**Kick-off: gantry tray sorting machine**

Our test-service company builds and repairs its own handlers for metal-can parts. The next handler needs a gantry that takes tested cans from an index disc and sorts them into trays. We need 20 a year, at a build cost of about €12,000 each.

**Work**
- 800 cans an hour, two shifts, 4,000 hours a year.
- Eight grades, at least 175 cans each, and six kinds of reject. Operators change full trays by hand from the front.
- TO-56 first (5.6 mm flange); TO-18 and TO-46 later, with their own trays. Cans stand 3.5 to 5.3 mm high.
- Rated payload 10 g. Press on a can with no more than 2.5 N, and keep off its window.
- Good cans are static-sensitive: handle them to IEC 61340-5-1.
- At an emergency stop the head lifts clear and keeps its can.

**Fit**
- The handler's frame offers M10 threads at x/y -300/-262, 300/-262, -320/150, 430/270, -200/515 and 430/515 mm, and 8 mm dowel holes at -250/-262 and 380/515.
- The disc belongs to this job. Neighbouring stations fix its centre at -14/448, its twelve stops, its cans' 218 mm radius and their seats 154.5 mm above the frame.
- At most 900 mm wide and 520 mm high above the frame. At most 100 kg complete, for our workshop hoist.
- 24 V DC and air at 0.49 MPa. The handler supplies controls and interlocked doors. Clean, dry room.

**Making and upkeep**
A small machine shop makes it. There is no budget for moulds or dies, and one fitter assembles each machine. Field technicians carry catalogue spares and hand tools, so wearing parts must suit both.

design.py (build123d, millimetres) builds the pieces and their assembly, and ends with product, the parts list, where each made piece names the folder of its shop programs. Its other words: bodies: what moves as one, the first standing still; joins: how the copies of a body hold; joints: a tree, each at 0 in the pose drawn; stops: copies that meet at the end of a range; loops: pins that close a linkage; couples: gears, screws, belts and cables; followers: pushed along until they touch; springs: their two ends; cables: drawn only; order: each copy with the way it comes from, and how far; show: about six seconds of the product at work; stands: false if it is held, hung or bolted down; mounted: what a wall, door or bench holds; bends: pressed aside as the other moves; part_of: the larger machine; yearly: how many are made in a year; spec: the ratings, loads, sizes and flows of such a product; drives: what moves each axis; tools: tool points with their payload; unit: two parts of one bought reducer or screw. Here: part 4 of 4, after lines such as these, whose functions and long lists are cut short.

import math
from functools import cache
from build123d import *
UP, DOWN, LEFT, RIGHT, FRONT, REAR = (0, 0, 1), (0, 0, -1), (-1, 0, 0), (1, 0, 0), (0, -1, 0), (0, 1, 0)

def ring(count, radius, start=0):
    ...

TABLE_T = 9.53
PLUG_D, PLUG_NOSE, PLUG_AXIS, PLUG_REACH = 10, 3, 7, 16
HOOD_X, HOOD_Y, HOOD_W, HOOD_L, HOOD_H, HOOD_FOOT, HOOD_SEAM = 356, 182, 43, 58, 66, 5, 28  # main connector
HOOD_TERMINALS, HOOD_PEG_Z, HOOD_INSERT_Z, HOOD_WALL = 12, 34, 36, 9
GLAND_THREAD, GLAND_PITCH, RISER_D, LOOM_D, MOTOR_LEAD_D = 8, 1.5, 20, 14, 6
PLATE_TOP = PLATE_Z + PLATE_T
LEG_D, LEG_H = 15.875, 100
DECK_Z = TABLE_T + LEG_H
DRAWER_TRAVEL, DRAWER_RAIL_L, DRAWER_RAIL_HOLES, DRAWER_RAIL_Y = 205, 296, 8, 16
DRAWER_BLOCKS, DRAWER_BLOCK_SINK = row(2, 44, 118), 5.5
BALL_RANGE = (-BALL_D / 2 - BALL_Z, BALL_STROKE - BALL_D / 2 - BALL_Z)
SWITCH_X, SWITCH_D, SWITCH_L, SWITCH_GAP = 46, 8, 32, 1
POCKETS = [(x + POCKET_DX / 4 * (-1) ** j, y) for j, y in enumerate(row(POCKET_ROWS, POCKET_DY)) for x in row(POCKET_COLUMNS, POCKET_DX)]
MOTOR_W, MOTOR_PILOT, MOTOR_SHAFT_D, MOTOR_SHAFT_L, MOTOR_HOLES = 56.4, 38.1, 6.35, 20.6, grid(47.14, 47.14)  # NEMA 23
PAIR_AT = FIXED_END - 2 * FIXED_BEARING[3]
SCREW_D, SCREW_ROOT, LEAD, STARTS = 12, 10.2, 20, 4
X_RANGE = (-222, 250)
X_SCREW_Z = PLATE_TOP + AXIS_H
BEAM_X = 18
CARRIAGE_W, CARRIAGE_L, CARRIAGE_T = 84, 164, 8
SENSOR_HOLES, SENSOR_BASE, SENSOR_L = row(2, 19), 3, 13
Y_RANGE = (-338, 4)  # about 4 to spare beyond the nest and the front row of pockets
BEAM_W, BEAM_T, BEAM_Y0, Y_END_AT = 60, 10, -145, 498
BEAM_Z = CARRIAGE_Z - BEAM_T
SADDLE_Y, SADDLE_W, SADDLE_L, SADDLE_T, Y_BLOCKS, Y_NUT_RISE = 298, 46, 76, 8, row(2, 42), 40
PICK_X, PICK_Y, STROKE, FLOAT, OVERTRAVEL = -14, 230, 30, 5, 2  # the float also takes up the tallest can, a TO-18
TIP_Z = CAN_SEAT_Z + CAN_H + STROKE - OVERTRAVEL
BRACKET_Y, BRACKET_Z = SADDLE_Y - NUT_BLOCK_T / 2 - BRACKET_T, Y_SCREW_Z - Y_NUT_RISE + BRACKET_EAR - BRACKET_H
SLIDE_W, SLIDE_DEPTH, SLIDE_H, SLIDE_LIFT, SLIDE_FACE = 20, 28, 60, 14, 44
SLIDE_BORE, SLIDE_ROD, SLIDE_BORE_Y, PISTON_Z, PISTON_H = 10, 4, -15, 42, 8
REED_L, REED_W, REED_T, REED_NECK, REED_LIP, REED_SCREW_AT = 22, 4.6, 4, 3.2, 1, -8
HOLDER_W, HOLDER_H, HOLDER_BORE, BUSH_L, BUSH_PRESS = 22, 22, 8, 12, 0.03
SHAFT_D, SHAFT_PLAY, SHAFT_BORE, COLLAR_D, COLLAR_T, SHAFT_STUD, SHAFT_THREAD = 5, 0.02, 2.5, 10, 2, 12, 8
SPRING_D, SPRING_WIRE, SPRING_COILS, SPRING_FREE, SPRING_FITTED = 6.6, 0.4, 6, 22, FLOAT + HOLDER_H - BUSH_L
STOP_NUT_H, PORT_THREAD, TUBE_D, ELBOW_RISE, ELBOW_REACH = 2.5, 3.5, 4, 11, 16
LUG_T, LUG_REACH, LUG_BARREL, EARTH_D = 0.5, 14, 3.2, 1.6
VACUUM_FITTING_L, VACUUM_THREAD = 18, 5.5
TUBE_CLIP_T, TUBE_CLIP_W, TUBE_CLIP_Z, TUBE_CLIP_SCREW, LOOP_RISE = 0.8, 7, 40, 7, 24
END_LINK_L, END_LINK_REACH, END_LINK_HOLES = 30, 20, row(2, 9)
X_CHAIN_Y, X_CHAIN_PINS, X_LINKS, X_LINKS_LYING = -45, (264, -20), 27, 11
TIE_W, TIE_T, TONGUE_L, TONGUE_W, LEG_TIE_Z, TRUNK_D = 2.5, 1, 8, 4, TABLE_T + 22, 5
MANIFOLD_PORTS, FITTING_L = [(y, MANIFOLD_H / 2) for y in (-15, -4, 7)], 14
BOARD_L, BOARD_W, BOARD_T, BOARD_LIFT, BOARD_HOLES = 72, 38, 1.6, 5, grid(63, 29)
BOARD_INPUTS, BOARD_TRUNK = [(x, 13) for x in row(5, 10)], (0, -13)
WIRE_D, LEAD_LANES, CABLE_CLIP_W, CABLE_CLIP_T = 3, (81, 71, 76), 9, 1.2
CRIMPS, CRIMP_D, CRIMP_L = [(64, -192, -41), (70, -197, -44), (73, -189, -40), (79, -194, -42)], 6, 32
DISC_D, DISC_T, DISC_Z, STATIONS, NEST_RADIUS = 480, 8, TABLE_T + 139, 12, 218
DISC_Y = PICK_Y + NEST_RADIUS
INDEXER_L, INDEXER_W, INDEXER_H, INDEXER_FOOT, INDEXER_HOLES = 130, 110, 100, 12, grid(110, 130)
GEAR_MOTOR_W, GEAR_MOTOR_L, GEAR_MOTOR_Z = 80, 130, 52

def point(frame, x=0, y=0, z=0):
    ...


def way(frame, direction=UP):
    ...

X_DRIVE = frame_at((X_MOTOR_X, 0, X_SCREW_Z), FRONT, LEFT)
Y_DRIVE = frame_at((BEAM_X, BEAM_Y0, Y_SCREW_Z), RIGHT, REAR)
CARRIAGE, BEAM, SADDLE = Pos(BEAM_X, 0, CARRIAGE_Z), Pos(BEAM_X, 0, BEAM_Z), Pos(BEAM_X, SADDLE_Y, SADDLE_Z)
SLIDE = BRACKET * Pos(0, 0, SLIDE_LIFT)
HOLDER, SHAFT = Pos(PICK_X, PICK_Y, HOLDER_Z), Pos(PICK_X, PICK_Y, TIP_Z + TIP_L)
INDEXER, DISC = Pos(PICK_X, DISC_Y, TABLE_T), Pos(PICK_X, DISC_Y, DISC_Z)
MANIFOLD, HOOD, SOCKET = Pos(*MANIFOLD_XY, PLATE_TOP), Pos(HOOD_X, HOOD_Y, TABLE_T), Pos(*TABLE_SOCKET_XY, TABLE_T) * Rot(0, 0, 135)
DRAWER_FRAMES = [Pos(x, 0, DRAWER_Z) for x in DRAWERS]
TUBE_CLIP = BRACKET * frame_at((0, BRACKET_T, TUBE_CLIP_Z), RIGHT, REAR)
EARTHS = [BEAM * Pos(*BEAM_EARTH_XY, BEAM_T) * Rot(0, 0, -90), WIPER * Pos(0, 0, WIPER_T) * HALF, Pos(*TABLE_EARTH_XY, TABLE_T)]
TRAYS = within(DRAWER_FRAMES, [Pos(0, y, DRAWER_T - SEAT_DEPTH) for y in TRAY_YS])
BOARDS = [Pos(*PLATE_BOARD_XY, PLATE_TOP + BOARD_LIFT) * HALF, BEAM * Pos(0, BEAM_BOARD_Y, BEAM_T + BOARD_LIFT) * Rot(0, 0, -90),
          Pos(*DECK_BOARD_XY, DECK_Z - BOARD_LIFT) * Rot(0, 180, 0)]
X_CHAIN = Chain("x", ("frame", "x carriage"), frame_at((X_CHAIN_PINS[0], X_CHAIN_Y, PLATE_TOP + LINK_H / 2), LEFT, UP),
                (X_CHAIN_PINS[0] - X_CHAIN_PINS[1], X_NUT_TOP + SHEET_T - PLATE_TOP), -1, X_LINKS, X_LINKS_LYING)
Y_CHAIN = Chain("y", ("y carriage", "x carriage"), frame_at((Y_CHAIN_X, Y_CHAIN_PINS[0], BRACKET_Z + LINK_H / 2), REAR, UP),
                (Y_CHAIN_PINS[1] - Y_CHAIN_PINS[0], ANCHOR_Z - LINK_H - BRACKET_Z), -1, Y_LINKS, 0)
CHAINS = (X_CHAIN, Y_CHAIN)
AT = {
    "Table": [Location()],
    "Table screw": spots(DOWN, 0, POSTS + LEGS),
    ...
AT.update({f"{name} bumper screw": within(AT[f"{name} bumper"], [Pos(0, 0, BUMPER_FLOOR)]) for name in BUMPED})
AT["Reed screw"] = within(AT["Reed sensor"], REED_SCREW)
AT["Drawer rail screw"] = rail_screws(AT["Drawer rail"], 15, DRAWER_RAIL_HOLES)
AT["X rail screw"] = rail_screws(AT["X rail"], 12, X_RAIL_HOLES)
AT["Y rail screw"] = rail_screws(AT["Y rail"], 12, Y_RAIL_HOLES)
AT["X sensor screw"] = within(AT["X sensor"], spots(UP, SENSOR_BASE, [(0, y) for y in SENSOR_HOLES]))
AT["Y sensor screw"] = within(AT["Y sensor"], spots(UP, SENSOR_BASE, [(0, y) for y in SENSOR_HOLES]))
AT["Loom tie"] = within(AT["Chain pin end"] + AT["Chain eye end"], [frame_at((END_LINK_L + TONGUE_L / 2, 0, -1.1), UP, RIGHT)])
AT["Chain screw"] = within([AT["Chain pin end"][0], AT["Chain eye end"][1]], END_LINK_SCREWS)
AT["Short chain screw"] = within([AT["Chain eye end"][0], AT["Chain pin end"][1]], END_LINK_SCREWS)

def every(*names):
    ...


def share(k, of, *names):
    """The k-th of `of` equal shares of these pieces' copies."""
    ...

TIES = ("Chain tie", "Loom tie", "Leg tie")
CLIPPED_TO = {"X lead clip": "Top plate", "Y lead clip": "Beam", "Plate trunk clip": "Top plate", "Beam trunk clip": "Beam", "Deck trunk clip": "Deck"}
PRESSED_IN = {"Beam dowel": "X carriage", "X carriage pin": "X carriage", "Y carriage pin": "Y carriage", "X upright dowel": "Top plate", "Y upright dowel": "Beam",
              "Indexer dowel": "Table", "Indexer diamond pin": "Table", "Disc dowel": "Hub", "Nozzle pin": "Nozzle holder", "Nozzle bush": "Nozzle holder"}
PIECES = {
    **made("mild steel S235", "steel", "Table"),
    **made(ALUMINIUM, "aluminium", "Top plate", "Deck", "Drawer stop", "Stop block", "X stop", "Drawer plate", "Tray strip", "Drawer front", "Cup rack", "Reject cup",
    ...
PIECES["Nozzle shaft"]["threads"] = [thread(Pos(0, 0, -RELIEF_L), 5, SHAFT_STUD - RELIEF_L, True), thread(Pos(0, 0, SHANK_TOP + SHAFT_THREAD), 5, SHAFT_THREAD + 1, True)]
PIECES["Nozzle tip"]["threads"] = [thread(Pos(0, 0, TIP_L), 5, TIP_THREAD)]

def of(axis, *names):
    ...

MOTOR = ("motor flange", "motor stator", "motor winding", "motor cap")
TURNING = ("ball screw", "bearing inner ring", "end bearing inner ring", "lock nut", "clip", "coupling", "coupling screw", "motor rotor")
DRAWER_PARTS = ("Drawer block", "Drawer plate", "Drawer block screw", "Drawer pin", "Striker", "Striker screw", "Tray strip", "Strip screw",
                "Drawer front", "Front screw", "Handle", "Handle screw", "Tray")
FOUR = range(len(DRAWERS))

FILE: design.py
BODIES = {
    "frame": every("Table"),
    "x carriage": every("X carriage", "Beam", "Beam screw", "Beam dowel", "Chain arm", "Arm screw", "Chain anchor", "Anchor screw", "Chain eye end",
                        "Outrigger", "Outrigger screw", "Crimp plug", "Y lead clip", "Beam trunk clip",
                        *of("X", "block", "block screw", "carriage pin", "nut block", "foot screw", "ball nut", "flange screw", "flag", "flag screw"),
                        *of("Y", *MOTOR, "motor screw", "motor plate screw", "support screw", "upright dowel", "retainer screw", "bearing outer ring",
                            "end bearing outer ring", "rail", "rail screw", "bumper", "bumper screw", "sensor", "sensor screw"))
    + share(1, 2, "Motor plate", "Fixed support", "Retainer", "End support", "Loom tie", "Chain screw") + share(0, 2, "Short chain screw")
    + share(1, 3, "Junction board", "Board spacer", "Board screw") + share(0, 3, "Earth lug", "Earth screw"),
    "y carriage": every("Y carriage", "Z bracket", "Bracket screw", "Slide body", "Slide screw", "Flow control", "Reed sensor", "Reed screw", "Chain shelf",
                        "Shelf screw", "Tube clip", "Tube clip screw",
                        *of("Y", "block", "block screw", "carriage pin", "nut block", "foot screw", "ball nut", "flange screw", "flag", "flag screw"))
    + share(1, 2, "Chain pin end", "Short chain screw") + ["Loom tie-2"],
    "z table": every("Slide table", "Nozzle holder", "Holder screw", "Nozzle bush", "Nozzle spring", "Nozzle pin"),
    "nozzle": every("Nozzle shaft", "Nozzle tip", "Nozzle nut", "Nozzle fork", "Nozzle lug", "Vacuum fitting"),
    "x screw": every(*of("X", *TURNING)) + ["Spacer-1"],
    "y screw": every(*of("Y", *TURNING)) + ["Spacer-2"],
    "disc": every("Indexer flange", "Hub", "Disc", "Disc dowel", "Disc screw", "Nest insert", "Nest plate", "Nest screw", "Tested can"),
    **{f"drawer {k + 1}": share(k, 4, *DRAWER_PARTS) + share(k + 4, 8, "Stop block", "Stop block screw") + (every("Sorted can") if k == 3 else []) for k in FOUR},
    **{f"ball {k + 1}": share(k, 4, "Plunger ball") for k in FOUR},
    **{chain.body(i): [f"{chain.name}-{i + 1}"] for chain in CHAINS for i in chain.rolling[:-1]},
    **{chain.body(chain.links - 1): [f"{chain.name}-{chain.links}", tie] for chain, tie in zip(CHAINS, every("Chain tie"))},
}


# ---------------------------------------------------------------- order of assembly
def put(what, direction=None, travel=30):
    return {"put": every(what) if isinstance(what, str) else what, **({"from": direction, "travel": travel} if direction else {})}

def aside(name, steps, direction, travel):
    return [{"group": name, "steps": steps}, put(["@" + name], direction, travel)]


def board_steps(k, direction):
    return [put(share(k, 3, name), direction, 20) for name in ("Board spacer", "Junction board", "Board screw")]


def bumper_steps(axis, k, count, direction):
    return [put(share(k, count, f"{axis} bumper"), direction, 12), put(share(k, count, f"{axis} bumper screw"), direction, 20)]


def drive_steps(k, axis, drive, reach):
    out, back, up, down = way(drive, UP), way(drive, DOWN), way(drive, REAR), way(drive, FRONT)
    rings = of(axis, "bearing inner ring", "bearing outer ring")
    motor_pins, fixed_pins, end_pins = (put(share(i, 3, f"{axis} upright dowel"), down, 20) for i in range(3))
    fixed_bumper, end_bumper = (bumper_steps(axis, 0, 2, out), bumper_steps(axis, 1, 2, back)) if axis == "Y" else ([], [])
    over = {"path": [list(Vector(back) * 12), list(Vector(back) * 24 + Vector(up) * 2)]}  # it is carried clear of the plate until it meets its bearings
    fixed = [put(share(k, 2, "Fixed support")) | over]
    if fixed_bumper:
        fixed = [{"group": "Y fixed end", "steps": [put(share(k, 2, "Fixed support")), *fixed_bumper]}, put(["@Y fixed end"]) | over]
    end = aside("Y far end", [put(share(k, 2, "End support")), *end_bumper], out, 12) if end_bumper else [put(share(k, 2, "End support"), out, 12)]
    return [
        put(every(*of(axis, "ball screw", "ball nut")), out, reach),
        put(f"{axis} flange screw", out, 20),
        # The bearings are pressed on by their inner rings, with the screw's far end on the anvil; their support then slides over them.
        put(share(1, 2, *rings), back, 40), put(share(0, 2, *rings), back, 40),
        *fixed, put(share(2 * k, 4, "Retainer"), way(drive, RIGHT), 20), put(share(2 * k + 1, 4, "Retainer"), way(drive, LEFT), 20),
        put(f"{axis} retainer screw", out, 12),
        fixed_pins, put(share(0, 2, f"{axis} support screw"), down, 20),
        put(share(k, 2, "Spacer"), back, 25), put(f"{axis} lock nut", back, 25),
        put(every(*of(axis, "end bearing inner ring", "end bearing outer ring")), out, 12),
        put(f"{axis} clip", way(drive, LEFT), 12),
        *end, end_pins, put(share(1, 2, f"{axis} support screw"), down, 20),
        put(share(k, 2, "Motor plate"), up, 30), motor_pins, put(f"{axis} motor plate screw", down, 25),
        put(f"{axis} coupling", back, 40),
        put(every(*of(axis, *MOTOR, "motor rotor")), back, 30), put(f"{axis} motor screw", back, 60),
        put(f"{axis} coupling screw", up, 20),
    ]


def drawer_steps(k):
    mine = lambda name: share(k, 4, name)
    front = aside(f"front {k + 1}", [put(mine("Drawer front")), put(mine("Handle"), FRONT, 10), put(mine("Handle screw"), REAR, 35)], FRONT, 20)
    return aside(f"drawer {k + 1}", [put(mine("Drawer plate")), put(mine("Drawer pin"), DOWN, 12), put(mine("Tray strip"), UP, 10), put(mine("Strip screw"), DOWN, 20),
                                     put(mine("Striker"), DOWN, 10), put(mine("Striker screw"), DOWN, 20),
                                     put(share(k + 4, 8, "Stop block"), DOWN, 10), put(share(k + 4, 8, "Stop block screw"), DOWN, 25),
                                     *front, put(mine("Front screw"), FRONT, 17)], UP, 40)  # the middle screw starts inside the bow; its key passes above


def stop_steps(k):
    """A drawer's two stops get their bumpers on the bench."""
    home = [put(share(k, 4, "Drawer stop")), *bumper_steps("Drawer", k, 8, FRONT)]
    return [*aside(f"home stop {k + 1}", home, UP, 20),
            *aside(f"open stop {k + 1}", [put(share(k, 8, "Stop block")), *bumper_steps("Drawer", k + 4, 8, REAR)], UP, 20)]


def x_stop_steps(k, direction):
    return aside(f"x stop {k + 1}", [put(share(k, 2, "X stop")), *bumper_steps("X", k, 2, direction)], DOWN, 20)


def chain_steps(chain):
    # The chain comes snapped together, and is bent into place and snapped to its end links
    return [{"put": [link], "in_place": "opened"} for link in every(chain.name)]


DISC_STEPS = [put("Disc"), put("Nest insert", UP, 12), put("Nest plate", UP, 10), put("Nest screw", UP, 12)]
DECK_STEPS = [
    put("Deck"), put("Drawer rail", UP, 15), put("Drawer rail screw", UP, 20), put(every("Drawer block")[::2], REAR, 95), put(every("Drawer block")[1::2], REAR, 50),
    *[put(share(k, 4, "Plunger", "Plunger ball"), DOWN, 20) for k in FOUR], put("Cup rack", UP, 20), put("Rack screw", UP, 20),
    put("Drawer sensor", DOWN, 30), put("Sensor nut", DOWN, 20), put("Rod stud", LEFT, 12), put("Side rod", LEFT, 12),
    *board_steps(2, DOWN), put("Deck trunk clip", DOWN, 10),
]
HEAD_STEPS = [
    put("Z bracket"), put(every("Slide body", "Slide table"), FRONT, 10), put("Slide screw", REAR, 15),
    put("Reed sensor", UP, 60), put("Reed screw", LEFT, 8), put("Flow control", RIGHT, 10), put("Tube clip", REAR, 10), put("Tube clip screw", REAR, 12),
    *aside("nozzle", [put("Nozzle holder"), put("Nozzle bush", UP, 15), put("Nozzle spring", DOWN, 15), put("Nozzle shaft", DOWN, 40),
                      put("Nozzle nut", UP, 12), put("Nozzle fork", UP, 10), put("Nozzle lug", UP, 10), put("Vacuum fitting", UP, 10),
                      put("Nozzle pin", UP, 15), put("Nozzle tip", DOWN, 10)], FRONT, 15),
    put("Holder screw", FRONT, 25), put("Chain shelf", DOWN, 10), put("Shelf screw", DOWN, 12),
    put(["Chain pin end-2"], UP, 70), put(share(1, 2, "Short chain screw"), UP, 30),
]
BEAM_STEPS = [
    put("Beam"), put("Y rail", DOWN, 15), put("Y rail screw", DOWN, 15), put(["Y block-1"], REAR, 100), put(["Y block-2"], REAR, 60),
    put(["Earth lug-1"], UP, 10), put(["Earth screw-1"], UP, 12), put("Outrigger", DOWN, 10), put("Outrigger screw", DOWN, 12),
    put("Y sensor", DOWN, 10), put("Y sensor screw", DOWN, 25), put("Y lead clip", DOWN, 10), put("Beam trunk clip", LEFT, 10),
    *aside("y carriage", [put("Y carriage"), put(share(0, 2, "Y carriage pin"), DOWN, 12), put(share(1, 2, "Y carriage pin"), UP, 12),
                          put("Y nut block", DOWN, 10), put("Y foot screw", UP, 16)], DOWN, 20),
    put("Y block screw", DOWN, 15), put("Y flag", DOWN, 30), put("Y flag screw", DOWN, 12),
    *drive_steps(1, "Y", Y_DRIVE, 450),
    *board_steps(1, UP), put("Chain anchor", FRONT, 10), put("Anchor screw", FRONT, 15),
    *aside("head", HEAD_STEPS, FRONT, 20), put("Bracket screw", FRONT, 20),
    put(["Chain eye end-2"], DOWN, 10), put(share(1, 2, "Chain screw"), DOWN, 30),
]
GANTRY_STEPS = [
    put("Top plate"), put("X rail", DOWN, 15), put("X rail screw", DOWN, 15),
    put(share(0, 2, "X block"), LEFT, 280), put(share(1, 2, "X block"), RIGHT, 300),
    *x_stop_steps(0, RIGHT), *x_stop_steps(1, LEFT), put("X stop screw", DOWN, 35),
    *aside("x carriage", [put("X carriage"), put("Beam dowel", DOWN, 12), put("X carriage pin", UP, 12),
                          put("X nut block", UP, 10), put("X foot screw", DOWN, 16)], DOWN, 95),
    put("X block screw", DOWN, 15),
    *drive_steps(0, "X", X_DRIVE, 330),
    put("X sensor", UP, 10), put("X sensor screw", UP, 25), put("X flag", UP, 20), put("X flag screw", UP, 12),
    put("Chain arm", UP, 10), put("Arm screw", UP, 12),
    put(["Chain pin end-1", "Chain eye end-1"], UP, 10), put(share(0, 2, "Chain screw", "Short chain screw"), UP, 30),
    put("Manifold", UP, 10), put("Manifold screw", UP, 25), put(every("Solenoid valve", "Ejector"), UP, 10), put("Valve screw", UP, 25),
    put(every("Fitting")[:3], LEFT, 10), put(every("Fitting", "Silencer")[3:], RIGHT, 10), put("Release needle", FRONT, 10), *board_steps(0, UP),
    put(every("X lead clip", "Plate trunk clip"), UP, 10),
    *aside("beam", BEAM_STEPS, DOWN, 30), put("Beam screw", DOWN, 20),
]
ORDER = [
    put("Table"), put(every("Indexer dowel", "Indexer diamond pin"), UP, 15), put(every("Post", "Leg"), UP, 10), put("Table screw", DOWN, 25),
    put(every("Table socket", "Table plug"), UP, 20), put(every("Main connector", "Connector hood"), UP, 10), put("Connector screw", UP, 20),
    put("Riser gland", UP, 12), put("Side gland", REAR, 12),
    *aside("deck", DECK_STEPS, UP, 30), put("Deck screw", UP, 25),
    *[step for k in FOUR for step in stop_steps(k)], put(every("Stop screw") + share(0, 2, "Stop block screw"), UP, 25),
    put("Drawer wiper", UP, 10), put("Drawer wiper screw", UP, 12),
    put(every("Indexer", "Indexer motor", "Indexer flange"), UP, 20), put("Indexer screw", UP, 25),
    put("Earth wiper", LEFT, 10), put(every("Earth lug")[1:], UP, 10), put(every("Earth screw")[1:], UP, 12),
    *aside("hub", [put("Hub"), put("Disc dowel", UP, 45)], UP, 15), *aside("disc", DISC_STEPS, UP, 10), put("Disc screw", UP, 45),
    *[step for k in FOUR for step in drawer_steps(k)], put("Drawer block screw", UP, 20),
    put("Tray", UP, 20), put("Reject cup", UP, 40), put(every("Tested can", "Sorted can"), UP, 15),
    *aside("gantry", GANTRY_STEPS, UP, 200), put("Post screw", UP, 25),
    *chain_steps(X_CHAIN), *chain_steps(Y_CHAIN), put("Crimp plug", DOWN, 20), {"put": every(*TIES), "in_place": "tied"},
]


# ---------------------------------------------------------------- cables and tubes
def on(body, *points):
    """Points along a cable on one body; (point, direction) where the direction matters."""
    return [[body, *map(list, p)] if len(p) == 2 else [body, list(p)] for p in points]


def cable(d, finish, *runs):
    return {"d": d, "finish": finish, "through": [stop for run in runs for stop in run]}


def backward(run):
    return [[body, at, [-v for v in heading]] for body, at, heading in reversed(run)]


def plug(board, xy):
    return point(board, *xy, BOARD_T), way(board, DOWN)


def clipped(clips, d):
    return [(point(clip, z=CABLE_CLIP_T + d / 2), way(clip, RIGHT)) for clip in clips]


def through(gland, depth):
    return [(point(gland, z=z), way(gland)) for z in (-depth, 25)]


def service_loop(aside, start):
    """From the nozzle over the slide, down through the clip behind the bracket, and round to the loom's end. The bend rolls on R31 as Z moves."""
    x, rear, clip = PICK_X + aside, point(TUBE_CLIP, z=TUBE_D / 2 + TUBE_CLIP_T + 0.1)[1], TUBE_CLIP.position.Z
    r, level = (rear - PICK_Y) / 2, point(AT["Vacuum fitting"][0], z=VACUUM_FITTING_L + LOOP_RISE)[2]
    (u, v), = ring(1, r, 120)
    return (on("nozzle", *start, ((x, PICK_Y, level), UP), ((x, PICK_Y + r + u, level + v), (0, v / r, -u / r)))
            + on("y carriage", ((x, rear, level - 20), DOWN), ((x, rear, clip - TUBE_CLIP_W / 2), DOWN), ((x + 20, rear + 2, clip - 24), RIGHT),
                 ((BUNCH[0] + 2, rear - 20, clip - 27), FRONT), (BUNCH[0] + 2, 248, clip - 22), BUNCH))


BUNCH = (26, 226, BRACKET_Z + 32)


def wiring():
    wrap, black, grey, tube, earth = "#b4bcc0 plastic", "black rubber", "grey plastic", "#dfe9ee plastic", "#7fa83a plastic"
    top, floor, beam = PLATE_TOP, TABLE_T, BEAM_Z
    x_in, head_out = (point(end, END_LINK_L) for end in AT["Chain pin end"])
    x_out, y_in = (point(end, END_LINK_L) for end in AT["Chain eye end"])
    fork, knot = (362, 148, top - 44), (52, -190, top - 8)
    plate_board, beam_board, deck_board = BOARDS
    runs = [
        # The cabinet's cable comes up through the table's cut-out.
        cable(RISER_D, grey, on("frame", ((HOOD_X, HOOD_Y, 0), UP), ((HOOD_X, HOOD_Y, floor + HOOD_TERMINALS), UP))),
        # The wrapped loom: main connector, X chain, loop round the plate's front edge, Y chain, head.
        cable(RISER_D, wrap, on("frame", *through(AT["Riser gland"][0], HOOD_H - HOOD_INSERT_Z), (HOOD_X, HOOD_Y - 2, top - 140), fork)),
        cable(LOOM_D, wrap, on("frame", fork, (384, 85, top - 27), (400, 20, top - 16), (388, -24, top - 2), (358, -42, top + 9), (328, X_CHAIN_Y, top + 13), (x_in, LEFT)),
              X_CHAIN.inside(),
              on("x carriage", (x_out, RIGHT), (36, -64, top + 67), (48, -112, top + 46), (52, -162, top + 20), knot, (36, -216, top - 28), (2, -230, top - 46),
                 (-30, -216, top - 61), (y_in, REAR)),
              backward(Y_CHAIN.inside()),
              on("y carriage", (head_out, FRONT), (-30, 197, BRACKET_Z + 4), (-5, 187, BRACKET_Z - 3), (21, 198, BRACKET_Z + 10), BUNCH)),
        # Branches on the top plate.
        cable(TRUNK_D, grey, on("frame", fork, (366, 100, top), (358, 62, X_SCREW_Z - 4), (point(AT["X motor cap"][0], MOTOR_W / 2 + 3, 0, 6), FRONT))),
        cable(TRUNK_D, grey, on("frame", fork, (352, 152, top + 8), (310, 158, top + 14), *clipped(AT["Plate trunk clip"], TRUNK_D),
                                (184, 150, top + 16), (160, 134, top + 34), plug(plate_board, BOARD_TRUNK))),
        cable(TUBE_D, tube, on("frame", fork, (358, 108, top - 6), (point(AT["Fitting"][3], z=FITTING_L - 5), LEFT))),
        # The indexer's motor, and the drawer sensors' trunk down the middle leg.
        cable(MOTOR_LEAD_D, black, on("frame", *through(AT["Side gland"][0], HOOD_WALL + 8), (346, 300, floor + 24),
                                      ((300, 392, floor + 6), (-0.6, 0.8, 0)), (240, 440, floor + 24),
                                      (point(AT["Indexer motor"][0], z=GEAR_MOTOR_L), LEFT))),
        cable(TRUNK_D, black, on("frame", (plug(deck_board, BOARD_TRUNK)[0], DOWN), ((18, 38, floor + 75), RIGHT), (39, 39, floor + 85), *clipped(AT["Deck trunk clip"], TRUNK_D),
                                 (92, 32, floor + 80), (88, 16, floor + 54), (68, -2, floor + 41), (44, 0, floor + 38), (24, 1, floor + 36),
                                 (((LEG_D + TRUNK_D) / 2, 0, LEG_TIE_Z), DOWN), (20, -16, floor + 5), (point(SOCKET, PLUG_REACH, 0, PLUG_AXIS), way(SOCKET, LEFT)))),
        # The beam board's trunk.
        cable(TRUNK_D, grey, on("x carriage", knot, (30, -176, beam + 22), (-8, -156, beam + 20), (-16, -125, beam + 6),
                                *clipped(AT["Beam trunk clip"], TRUNK_D), (-16, 188, beam + 26), (-6, 210, beam + 42), plug(beam_board, BOARD_TRUNK))),
    ]
    for i, fitting in enumerate(AT["Fitting"][:3]):
        x, y, z = point(fitting, z=FITTING_L - 5)
        runs.append(cable(TUBE_D, tube, on("frame", ((x, y, z), LEFT), (223, y, top + 32), (243, y, top + 70 - 2 * i), (292, y, top + 62), (345, y + 4, top + 30), fork)))
    for valve in AT["Solenoid valve"] + AT["Ejector"]:
        x, y, z = point(valve, 0, 40, 8)
        runs.append(cable(WIRE_D, black, on("frame", ((x, y, z), REAR), (x + 16, y + 26, z - 6), (345, 172, top - 10), fork)))
    for sensor, socket, y in zip(AT["X sensor"], (BOARD_INPUTS[4], BOARD_INPUTS[3], BOARD_INPUTS[0]), LEAD_LANES):
        x, end = sensor.position.X, plug(plate_board, socket)
        side, z = math.copysign(1, end[0][0] - x), top + CABLE_CLIP_T + WIRE_D / 2
        runs.append(cable(WIRE_D, black, on("frame", (point(sensor, 5, 13, 2), REAR), ((x + 28 * side, y, z), (side, 0, 0)),
                                       ((end[0][0] - 32 * side, y, z), (side, 0, 0)), (end[0][0] - 4 * side, 90, top + 24), end)))
    # The Y motor's four leads, each through a crimp plug.
    for i, crimp in enumerate(AT["Crimp plug"]):
        x, y, z = point(crimp)
        runs.append(cable(1.6, black, on("x carriage", knot, (x - 4, y, z + CRIMP_L + 11), ((x, y, z + CRIMP_L), DOWN))))
        runs.append(cable(1.6, "white plastic", on("x carriage", ((x, y, z), DOWN), (point(AT["Y motor cap"][0], MOTOR_W / 2 + 3, 2.5 * i - 4, 6), LEFT))))
    front, home, rear = AT["Y sensor"]
    edge = BEAM_X + BEAM_W / 2
    runs += [
        cable(WIRE_D, black, on("x carriage", (point(front, SENSOR_L / 2, 0, 3), REAR), *clipped(AT["Y lead clip"], WIRE_D), (edge + 3, 184, beam - 3),
                                (edge + 8, 194, beam + 17), (edge - 2, 196, beam + 38), plug(beam_board, BOARD_INPUTS[4]))),
        cable(WIRE_D, black, on("x carriage", (point(home, -SENSOR_L / 2, 0, 3), FRONT), (edge + 5, 223, beam - 3), (edge + 9, 218, beam + 18),
                                (edge - 2, 223, beam + 38), plug(beam_board, BOARD_INPUTS[1]))),
        cable(WIRE_D, black, on("x carriage", (point(rear, SENSOR_L / 2, 0, 3), REAR), (edge + 5, 310, beam - 2), (edge + 8, 304, beam + 18),
                                (edge + 4, 275, beam + 30), (edge - 10, 246, beam + 38), plug(beam_board, BOARD_INPUTS[0]))),
        cable(TUBE_D, tube, service_loop(0, [(point(AT["Vacuum fitting"][0], z=VACUUM_FITTING_L - 5), UP)])),
    ]
    # Earth leads: the nozzle's beside its tube, the beam's from the loom, the disc's from its wiper to the table.
    (nozzle, heading), beam_lug, wiper_lug, table_lug = ((point(lug, LUG_REACH, 0, LUG_BARREL / 2), way(lug, RIGHT)) for lug in AT["Nozzle lug"] + EARTHS)
    runs += [
        cable(EARTH_D, earth, service_loop(-TUBE_D, [(nozzle, heading), ((PICK_X - 2, nozzle[1] - 7, nozzle[2] + 8), UP)])),
        cable(EARTH_D, earth, on("x carriage", beam_lug, (34, -168, beam + 18), knot)),
        cable(EARTH_D, earth, on("frame", wiper_lug, (PICK_X - 84, DISC_Y, floor + 76), (PICK_X - 92, DISC_Y, floor + 18), (table_lug[0], LEFT))),
    ]
    for control in AT["Flow control"]:
        runs.append(cable(TUBE_D, tube, on("y carriage", BUNCH, (point(control, 0, -ELBOW_REACH - 2, ELBOW_RISE), REAR), (point(control, 0, 5 - ELBOW_REACH, ELBOW_RISE), REAR))))
    for reed in AT["Reed sensor"]:
        (x, y, z), lid = point(reed, (REED_T + REED_LIP - SLIDE_W) / 2, 0, REED_L / 2), SLIDE.position.Z + SLIDE_H
        runs.append(cable(2.5, black, on("y carriage", ((x, y, z), UP), ((x, y, lid + 1), UP), ((x + 10, y - 2, lid + 11), RIGHT), (10, 259, lid + 5),
                                         (25, 254, lid - 9), (28, 241, lid - 28), BUNCH)))
    for sensor, socket in zip(AT["Drawer sensor"], (BOARD_INPUTS[4], BOARD_INPUTS[3], BOARD_INPUTS[1], BOARD_INPUTS[0])):
        (x, y, z), end = point(sensor, z=-SWITCH_L - 4), plug(deck_board, socket)
        runs.append(cable(WIRE_D, black, on("frame", ((x, y, z), DOWN), (0.94 * x, y - 12, z - 18),
                                            (end[0][0] + 0.08 * x, end[0][1] + 16, DECK_Z - 30), end)))
    return runs


def travel(start, stop, seconds, disc=None):
    count = math.ceil(max(abs(b - a) for a, b in zip(start, stop)) / 22)
    path = [[a + (b - a) * i / count for a, b in zip(start, stop)] for i in range(count + 1)]
    return [{"move": {"x": b[0], "y": b[1], **X_CHAIN.rolled(a[0], b[0]), **Y_CHAIN.rolled(a[1], b[1]),
                      **({"disc": disc[0] + (disc[1] - disc[0]) * (i + 1) / count} if disc else {})}, "seconds": seconds / count, "steady": True}
            for i, (a, b) in enumerate(zip(path, path[1:]))]


def over(tray, pocket):
    x, y, _ = point(TRAYS[tray], *POCKETS[pocket])
    return x - PICK_X, y - PICK_Y


DIP = [{"move": {"z": OVERTRAVEL - STROKE}, "seconds": 0.2}, {"move": {"z": -STROKE, "float": OVERTRAVEL}, "seconds": 0.1},
       {"move": {"z": OVERTRAVEL - STROKE, "float": 0}, "seconds": 0.1}, {"move": {"z": 0}, "seconds": 0.2}]
PICK, FIRST_BIN, SECOND_BIN = (0, 0), over(0, 94), over(7, 117)
SHOW = [*DIP, *travel(PICK, FIRST_BIN, 1.2, (0, -360 / STATIONS)), *DIP, *travel(FIRST_BIN, PICK, 1.2), *DIP, *travel(PICK, SECOND_BIN, 1.2), *DIP,
        {"move": {"drawer 1": DRAWER_TRAVEL}, "seconds": 0.8}]


def joint(name, kind, parent, child, at, axis, span=None):
    return {"name": name, "type": kind, "on": parent, "moves": child, "at": at, "axis": axis, **({"range": span} if span else {})}


product = {
    "name": "Gantry tray sorting machine",
    "yearly": 20,
    "part_of": "TO-can test handler",  # whose frame carries the table, and whose interlocked doors guard the axes and the disc
    "stands": False,
    "mounted": ["Table-1"],
    "pieces": PIECES,
    "bodies": BODIES,
    "joins": [
        *[[f"{axis} coupling-1", f"{axis} {shaft}-1", "clamp"] for axis in "XY" for shaft in ("ball screw", "motor rotor")],
        *[[inner, f"{axis} ball screw-1", "press"] for axis in "XY" for inner in every(*of(axis, "bearing inner ring", "end bearing inner ring"))],
        *[[clip, f"{piece}-1", "glue"] for name, piece in CLIPPED_TO.items() for clip in every(name)],
        *[[dowel, f"{piece}-1", "press"] for name, piece in PRESSED_IN.items() for dowel in every(name)],
        *[[pin, f"Drawer plate-{k + 1}", "press"] for k in FOUR for pin in share(k, 4, "Drawer pin")],
        *[[insert, "Disc-1", "press"] for insert in every("Nest insert")],
        *[[tie, piece, "tie"] for tie, piece in zip(every(*TIES), [*(every(chain.name)[-1] for chain in CHAINS), *every("Chain pin end", "Chain eye end"), every("Leg")[-1]])],
        *[[tray, f"Drawer plate-{i // 2 + 1}", "rests"] for i, tray in enumerate(every("Tray"))],
        *[[cup, "Cup rack-1", "rests"] for cup in every("Reject cup")],
        *[[can, insert, "rests"] for can, insert in zip(every("Tested can"), every("Nest insert"))],
        *[[can, every("Tray")[-1], "rests"] for can in every("Sorted can")],
    ],
    "joints": [
        joint("x", "slide", "frame", "x carriage", point(CARRIAGE, z=CARRIAGE_T), RIGHT, X_RANGE),
        joint("y", "slide", "x carriage", "y carriage", point(SADDLE, z=SADDLE_T), REAR, Y_RANGE),
        joint("z", "slide", "y carriage", "z table", point(SLIDE, 0, SLIDE_BORE_Y, PISTON_Z), UP, (-STROKE, 0)),
        # The can pushes the nozzle back over the last of Z's stroke.
        joint("float", "slide", "z table", "nozzle", point(HOLDER, z=HOLDER_H - BUSH_L / 2), UP, (0, FLOAT)),
        joint("x screw", "hinge", "frame", "x screw", point(X_DRIVE, z=PAIR_AT), RIGHT),
        joint("y screw", "hinge", "x carriage", "y screw", point(Y_DRIVE, z=PAIR_AT), REAR),
        joint("disc", "hinge", "frame", "disc", point(INDEXER, z=INDEXER_H), UP),  # it turns in steps of one nest
        *[joint(f"drawer {k + 1}", "slide", "frame", f"drawer {k + 1}", point(DRAWER_FRAMES[k], 0, sum(DRAWER_BLOCKS) / 2, -8), FRONT, (0, DRAWER_TRAVEL)) for k in FOUR],
        *[joint(f"detent {k + 1}", "slide", "frame", f"ball {k + 1}", point(AT["Plunger ball"][k]), UP, BALL_RANGE) for k in FOUR],
        *X_CHAIN.hinges(), *Y_CHAIN.hinges(),
    ],
    "stops": [
        {"joint": "float", "at": 0, "between": ["Nozzle nut-1", "Nozzle bush-1"]},
        {"joint": "float", "at": FLOAT, "between": ["Nozzle shaft-1", "Nozzle holder-1"]},
        *[{"joint": f"drawer {k + 1}", "at": 0, "between": share(k, 4, "Striker") + share(k, 8, "Drawer bumper")} for k in FOUR],
        *[{"joint": f"drawer {k + 1}", "at": DRAWER_TRAVEL, "between": share(k + 4, 8, "Stop block", "Drawer bumper")} for k in FOUR],
    ],
    "loops": [{"between": [chain.body(chain.links - 1), chain.bodies[1]], "at": point(chain.tip), "axis": way(chain.root, FRONT)} for chain in CHAINS],
    "couples": [{"follows": f"{axis.lower()} screw", "drive": axis.lower(), "ratio": -360 / LEAD, "between": every(*of(axis, "ball screw", "ball nut")), "unit": True} for axis in "XY"],
    "followers": [{"joint": f"detent {k + 1}", "between": share(k, 4, "Plunger ball", "Striker"), "toward": 1} for k in FOUR],
    "bends": [["Earth wiper-1", "Indexer flange-1"], *[share(k, 4, "Drawer wiper", "Drawer plate") for k in FOUR]],
    "springs": [{"copy": "Nozzle spring-1", "from": ["nozzle", point(SHAFT, z=COLLAR_T)], "to": ["z table", point(SHAFT, z=COLLAR_T + SPRING_FITTED)]}],
    # Screw thrust is 2 pi x 0.9 x torque / lead: X 0.3 N m running and 0.55 holding, Y 0.45 and 0.9. Z is a 10 mm bore at 0.49 MPa.
    "drives": [
        {"joint": "x", "by": ["X motor stator-1", "X motor rotor-1"], "rated": 85, "peak": 150, "speed": 200},
        {"joint": "y", "by": ["Y motor stator-1", "Y motor rotor-1"], "rated": 125, "peak": 250, "speed": 250},
        {"joint": "z", "by": ["Slide body-1", "Slide table-1"], "rated": 32, "peak": 38, "speed": 150},
        {"joint": "disc", "by": ["Indexer-1", "Indexer flange-1"], "rated": 12, "peak": 20, "speed": 60},
    ],
    "tools": [{"on": "Nozzle tip-1", "at": [PICK_X, PICK_Y, TIP_Z], "payload_kg": 0.01}],
    # The PC, the drivers, the supplies and the stop button are in the handler's cabinet; all cables end at the main connector or the table socket.
    # Motor rail, 24 V 6 A from the cabinet's supply through its fuse and the safety relay, which the stop button and the doors open:
    #   X motor        2 A stepper driver, 4 x 0.5 mm2, riser and its branch on the top plate
    #   Y motor        2 A stepper driver, 4 x 0.5 mm2, riser, X chain and four crimp plugs
    #   indexer motor  2 A speed controller and one input for its dwell sensor, 5 x 0.5 mm2, along the table
    #   Z valve        one output, 42 mA, riser; Z rises when it drops
    # Control rail, 24 V 1 A with its own fuse, which stays on at a stop so that the vacuum keeps the can:
    #   valves for vacuum and blow-off     two outputs, 42 mA each, riser
    #   vacuum sensor                      one input, riser
    #   X home and limits                  three inputs, board on the top plate, riser
    #   Y home and limits                  three inputs, board on the beam, X chain
    #   Z reed sensors                     two inputs, both chains
    #   drawer sensors                     four inputs that block motion, board under the deck, table socket
    # The doors unlock only with Z up and the head parked over the disc, clear of the trays.
    # Earth, 1 mm2: the main connector's housing carries it to the table, and a core in the loom to the beam and the nozzle.
    #   disc and nests     wiper on the indexer's flange, lead to the table
    #   trays              bare seats, striker and plunger, or the wiper under an open drawer, deck, legs;
    #                      threads, countersinks, seats and the wipers' tracks are masked from the anodising
    # Air, 0.49 MPa: one tube up the riser to the manifold; three tubes through both chains to the slide and the nozzle. Blow-off passes the release needle.
    "cables": wiring(),
    "order": ORDER,
    "show": SHOW,
    "spec": {
        "grams": 82000,
        "volts": 24,
        "mates": [[plate, "NEMA 23"] for plate in every("Motor plate")],
        "flows": [{"of": "air", "bar": -0.6, "in": [PICK_X, PICK_Y, TIP_Z + 4], "out": point(AT["Vacuum fitting"][0], z=VACUUM_THREAD + 4), "bore": 1}],
    },
}
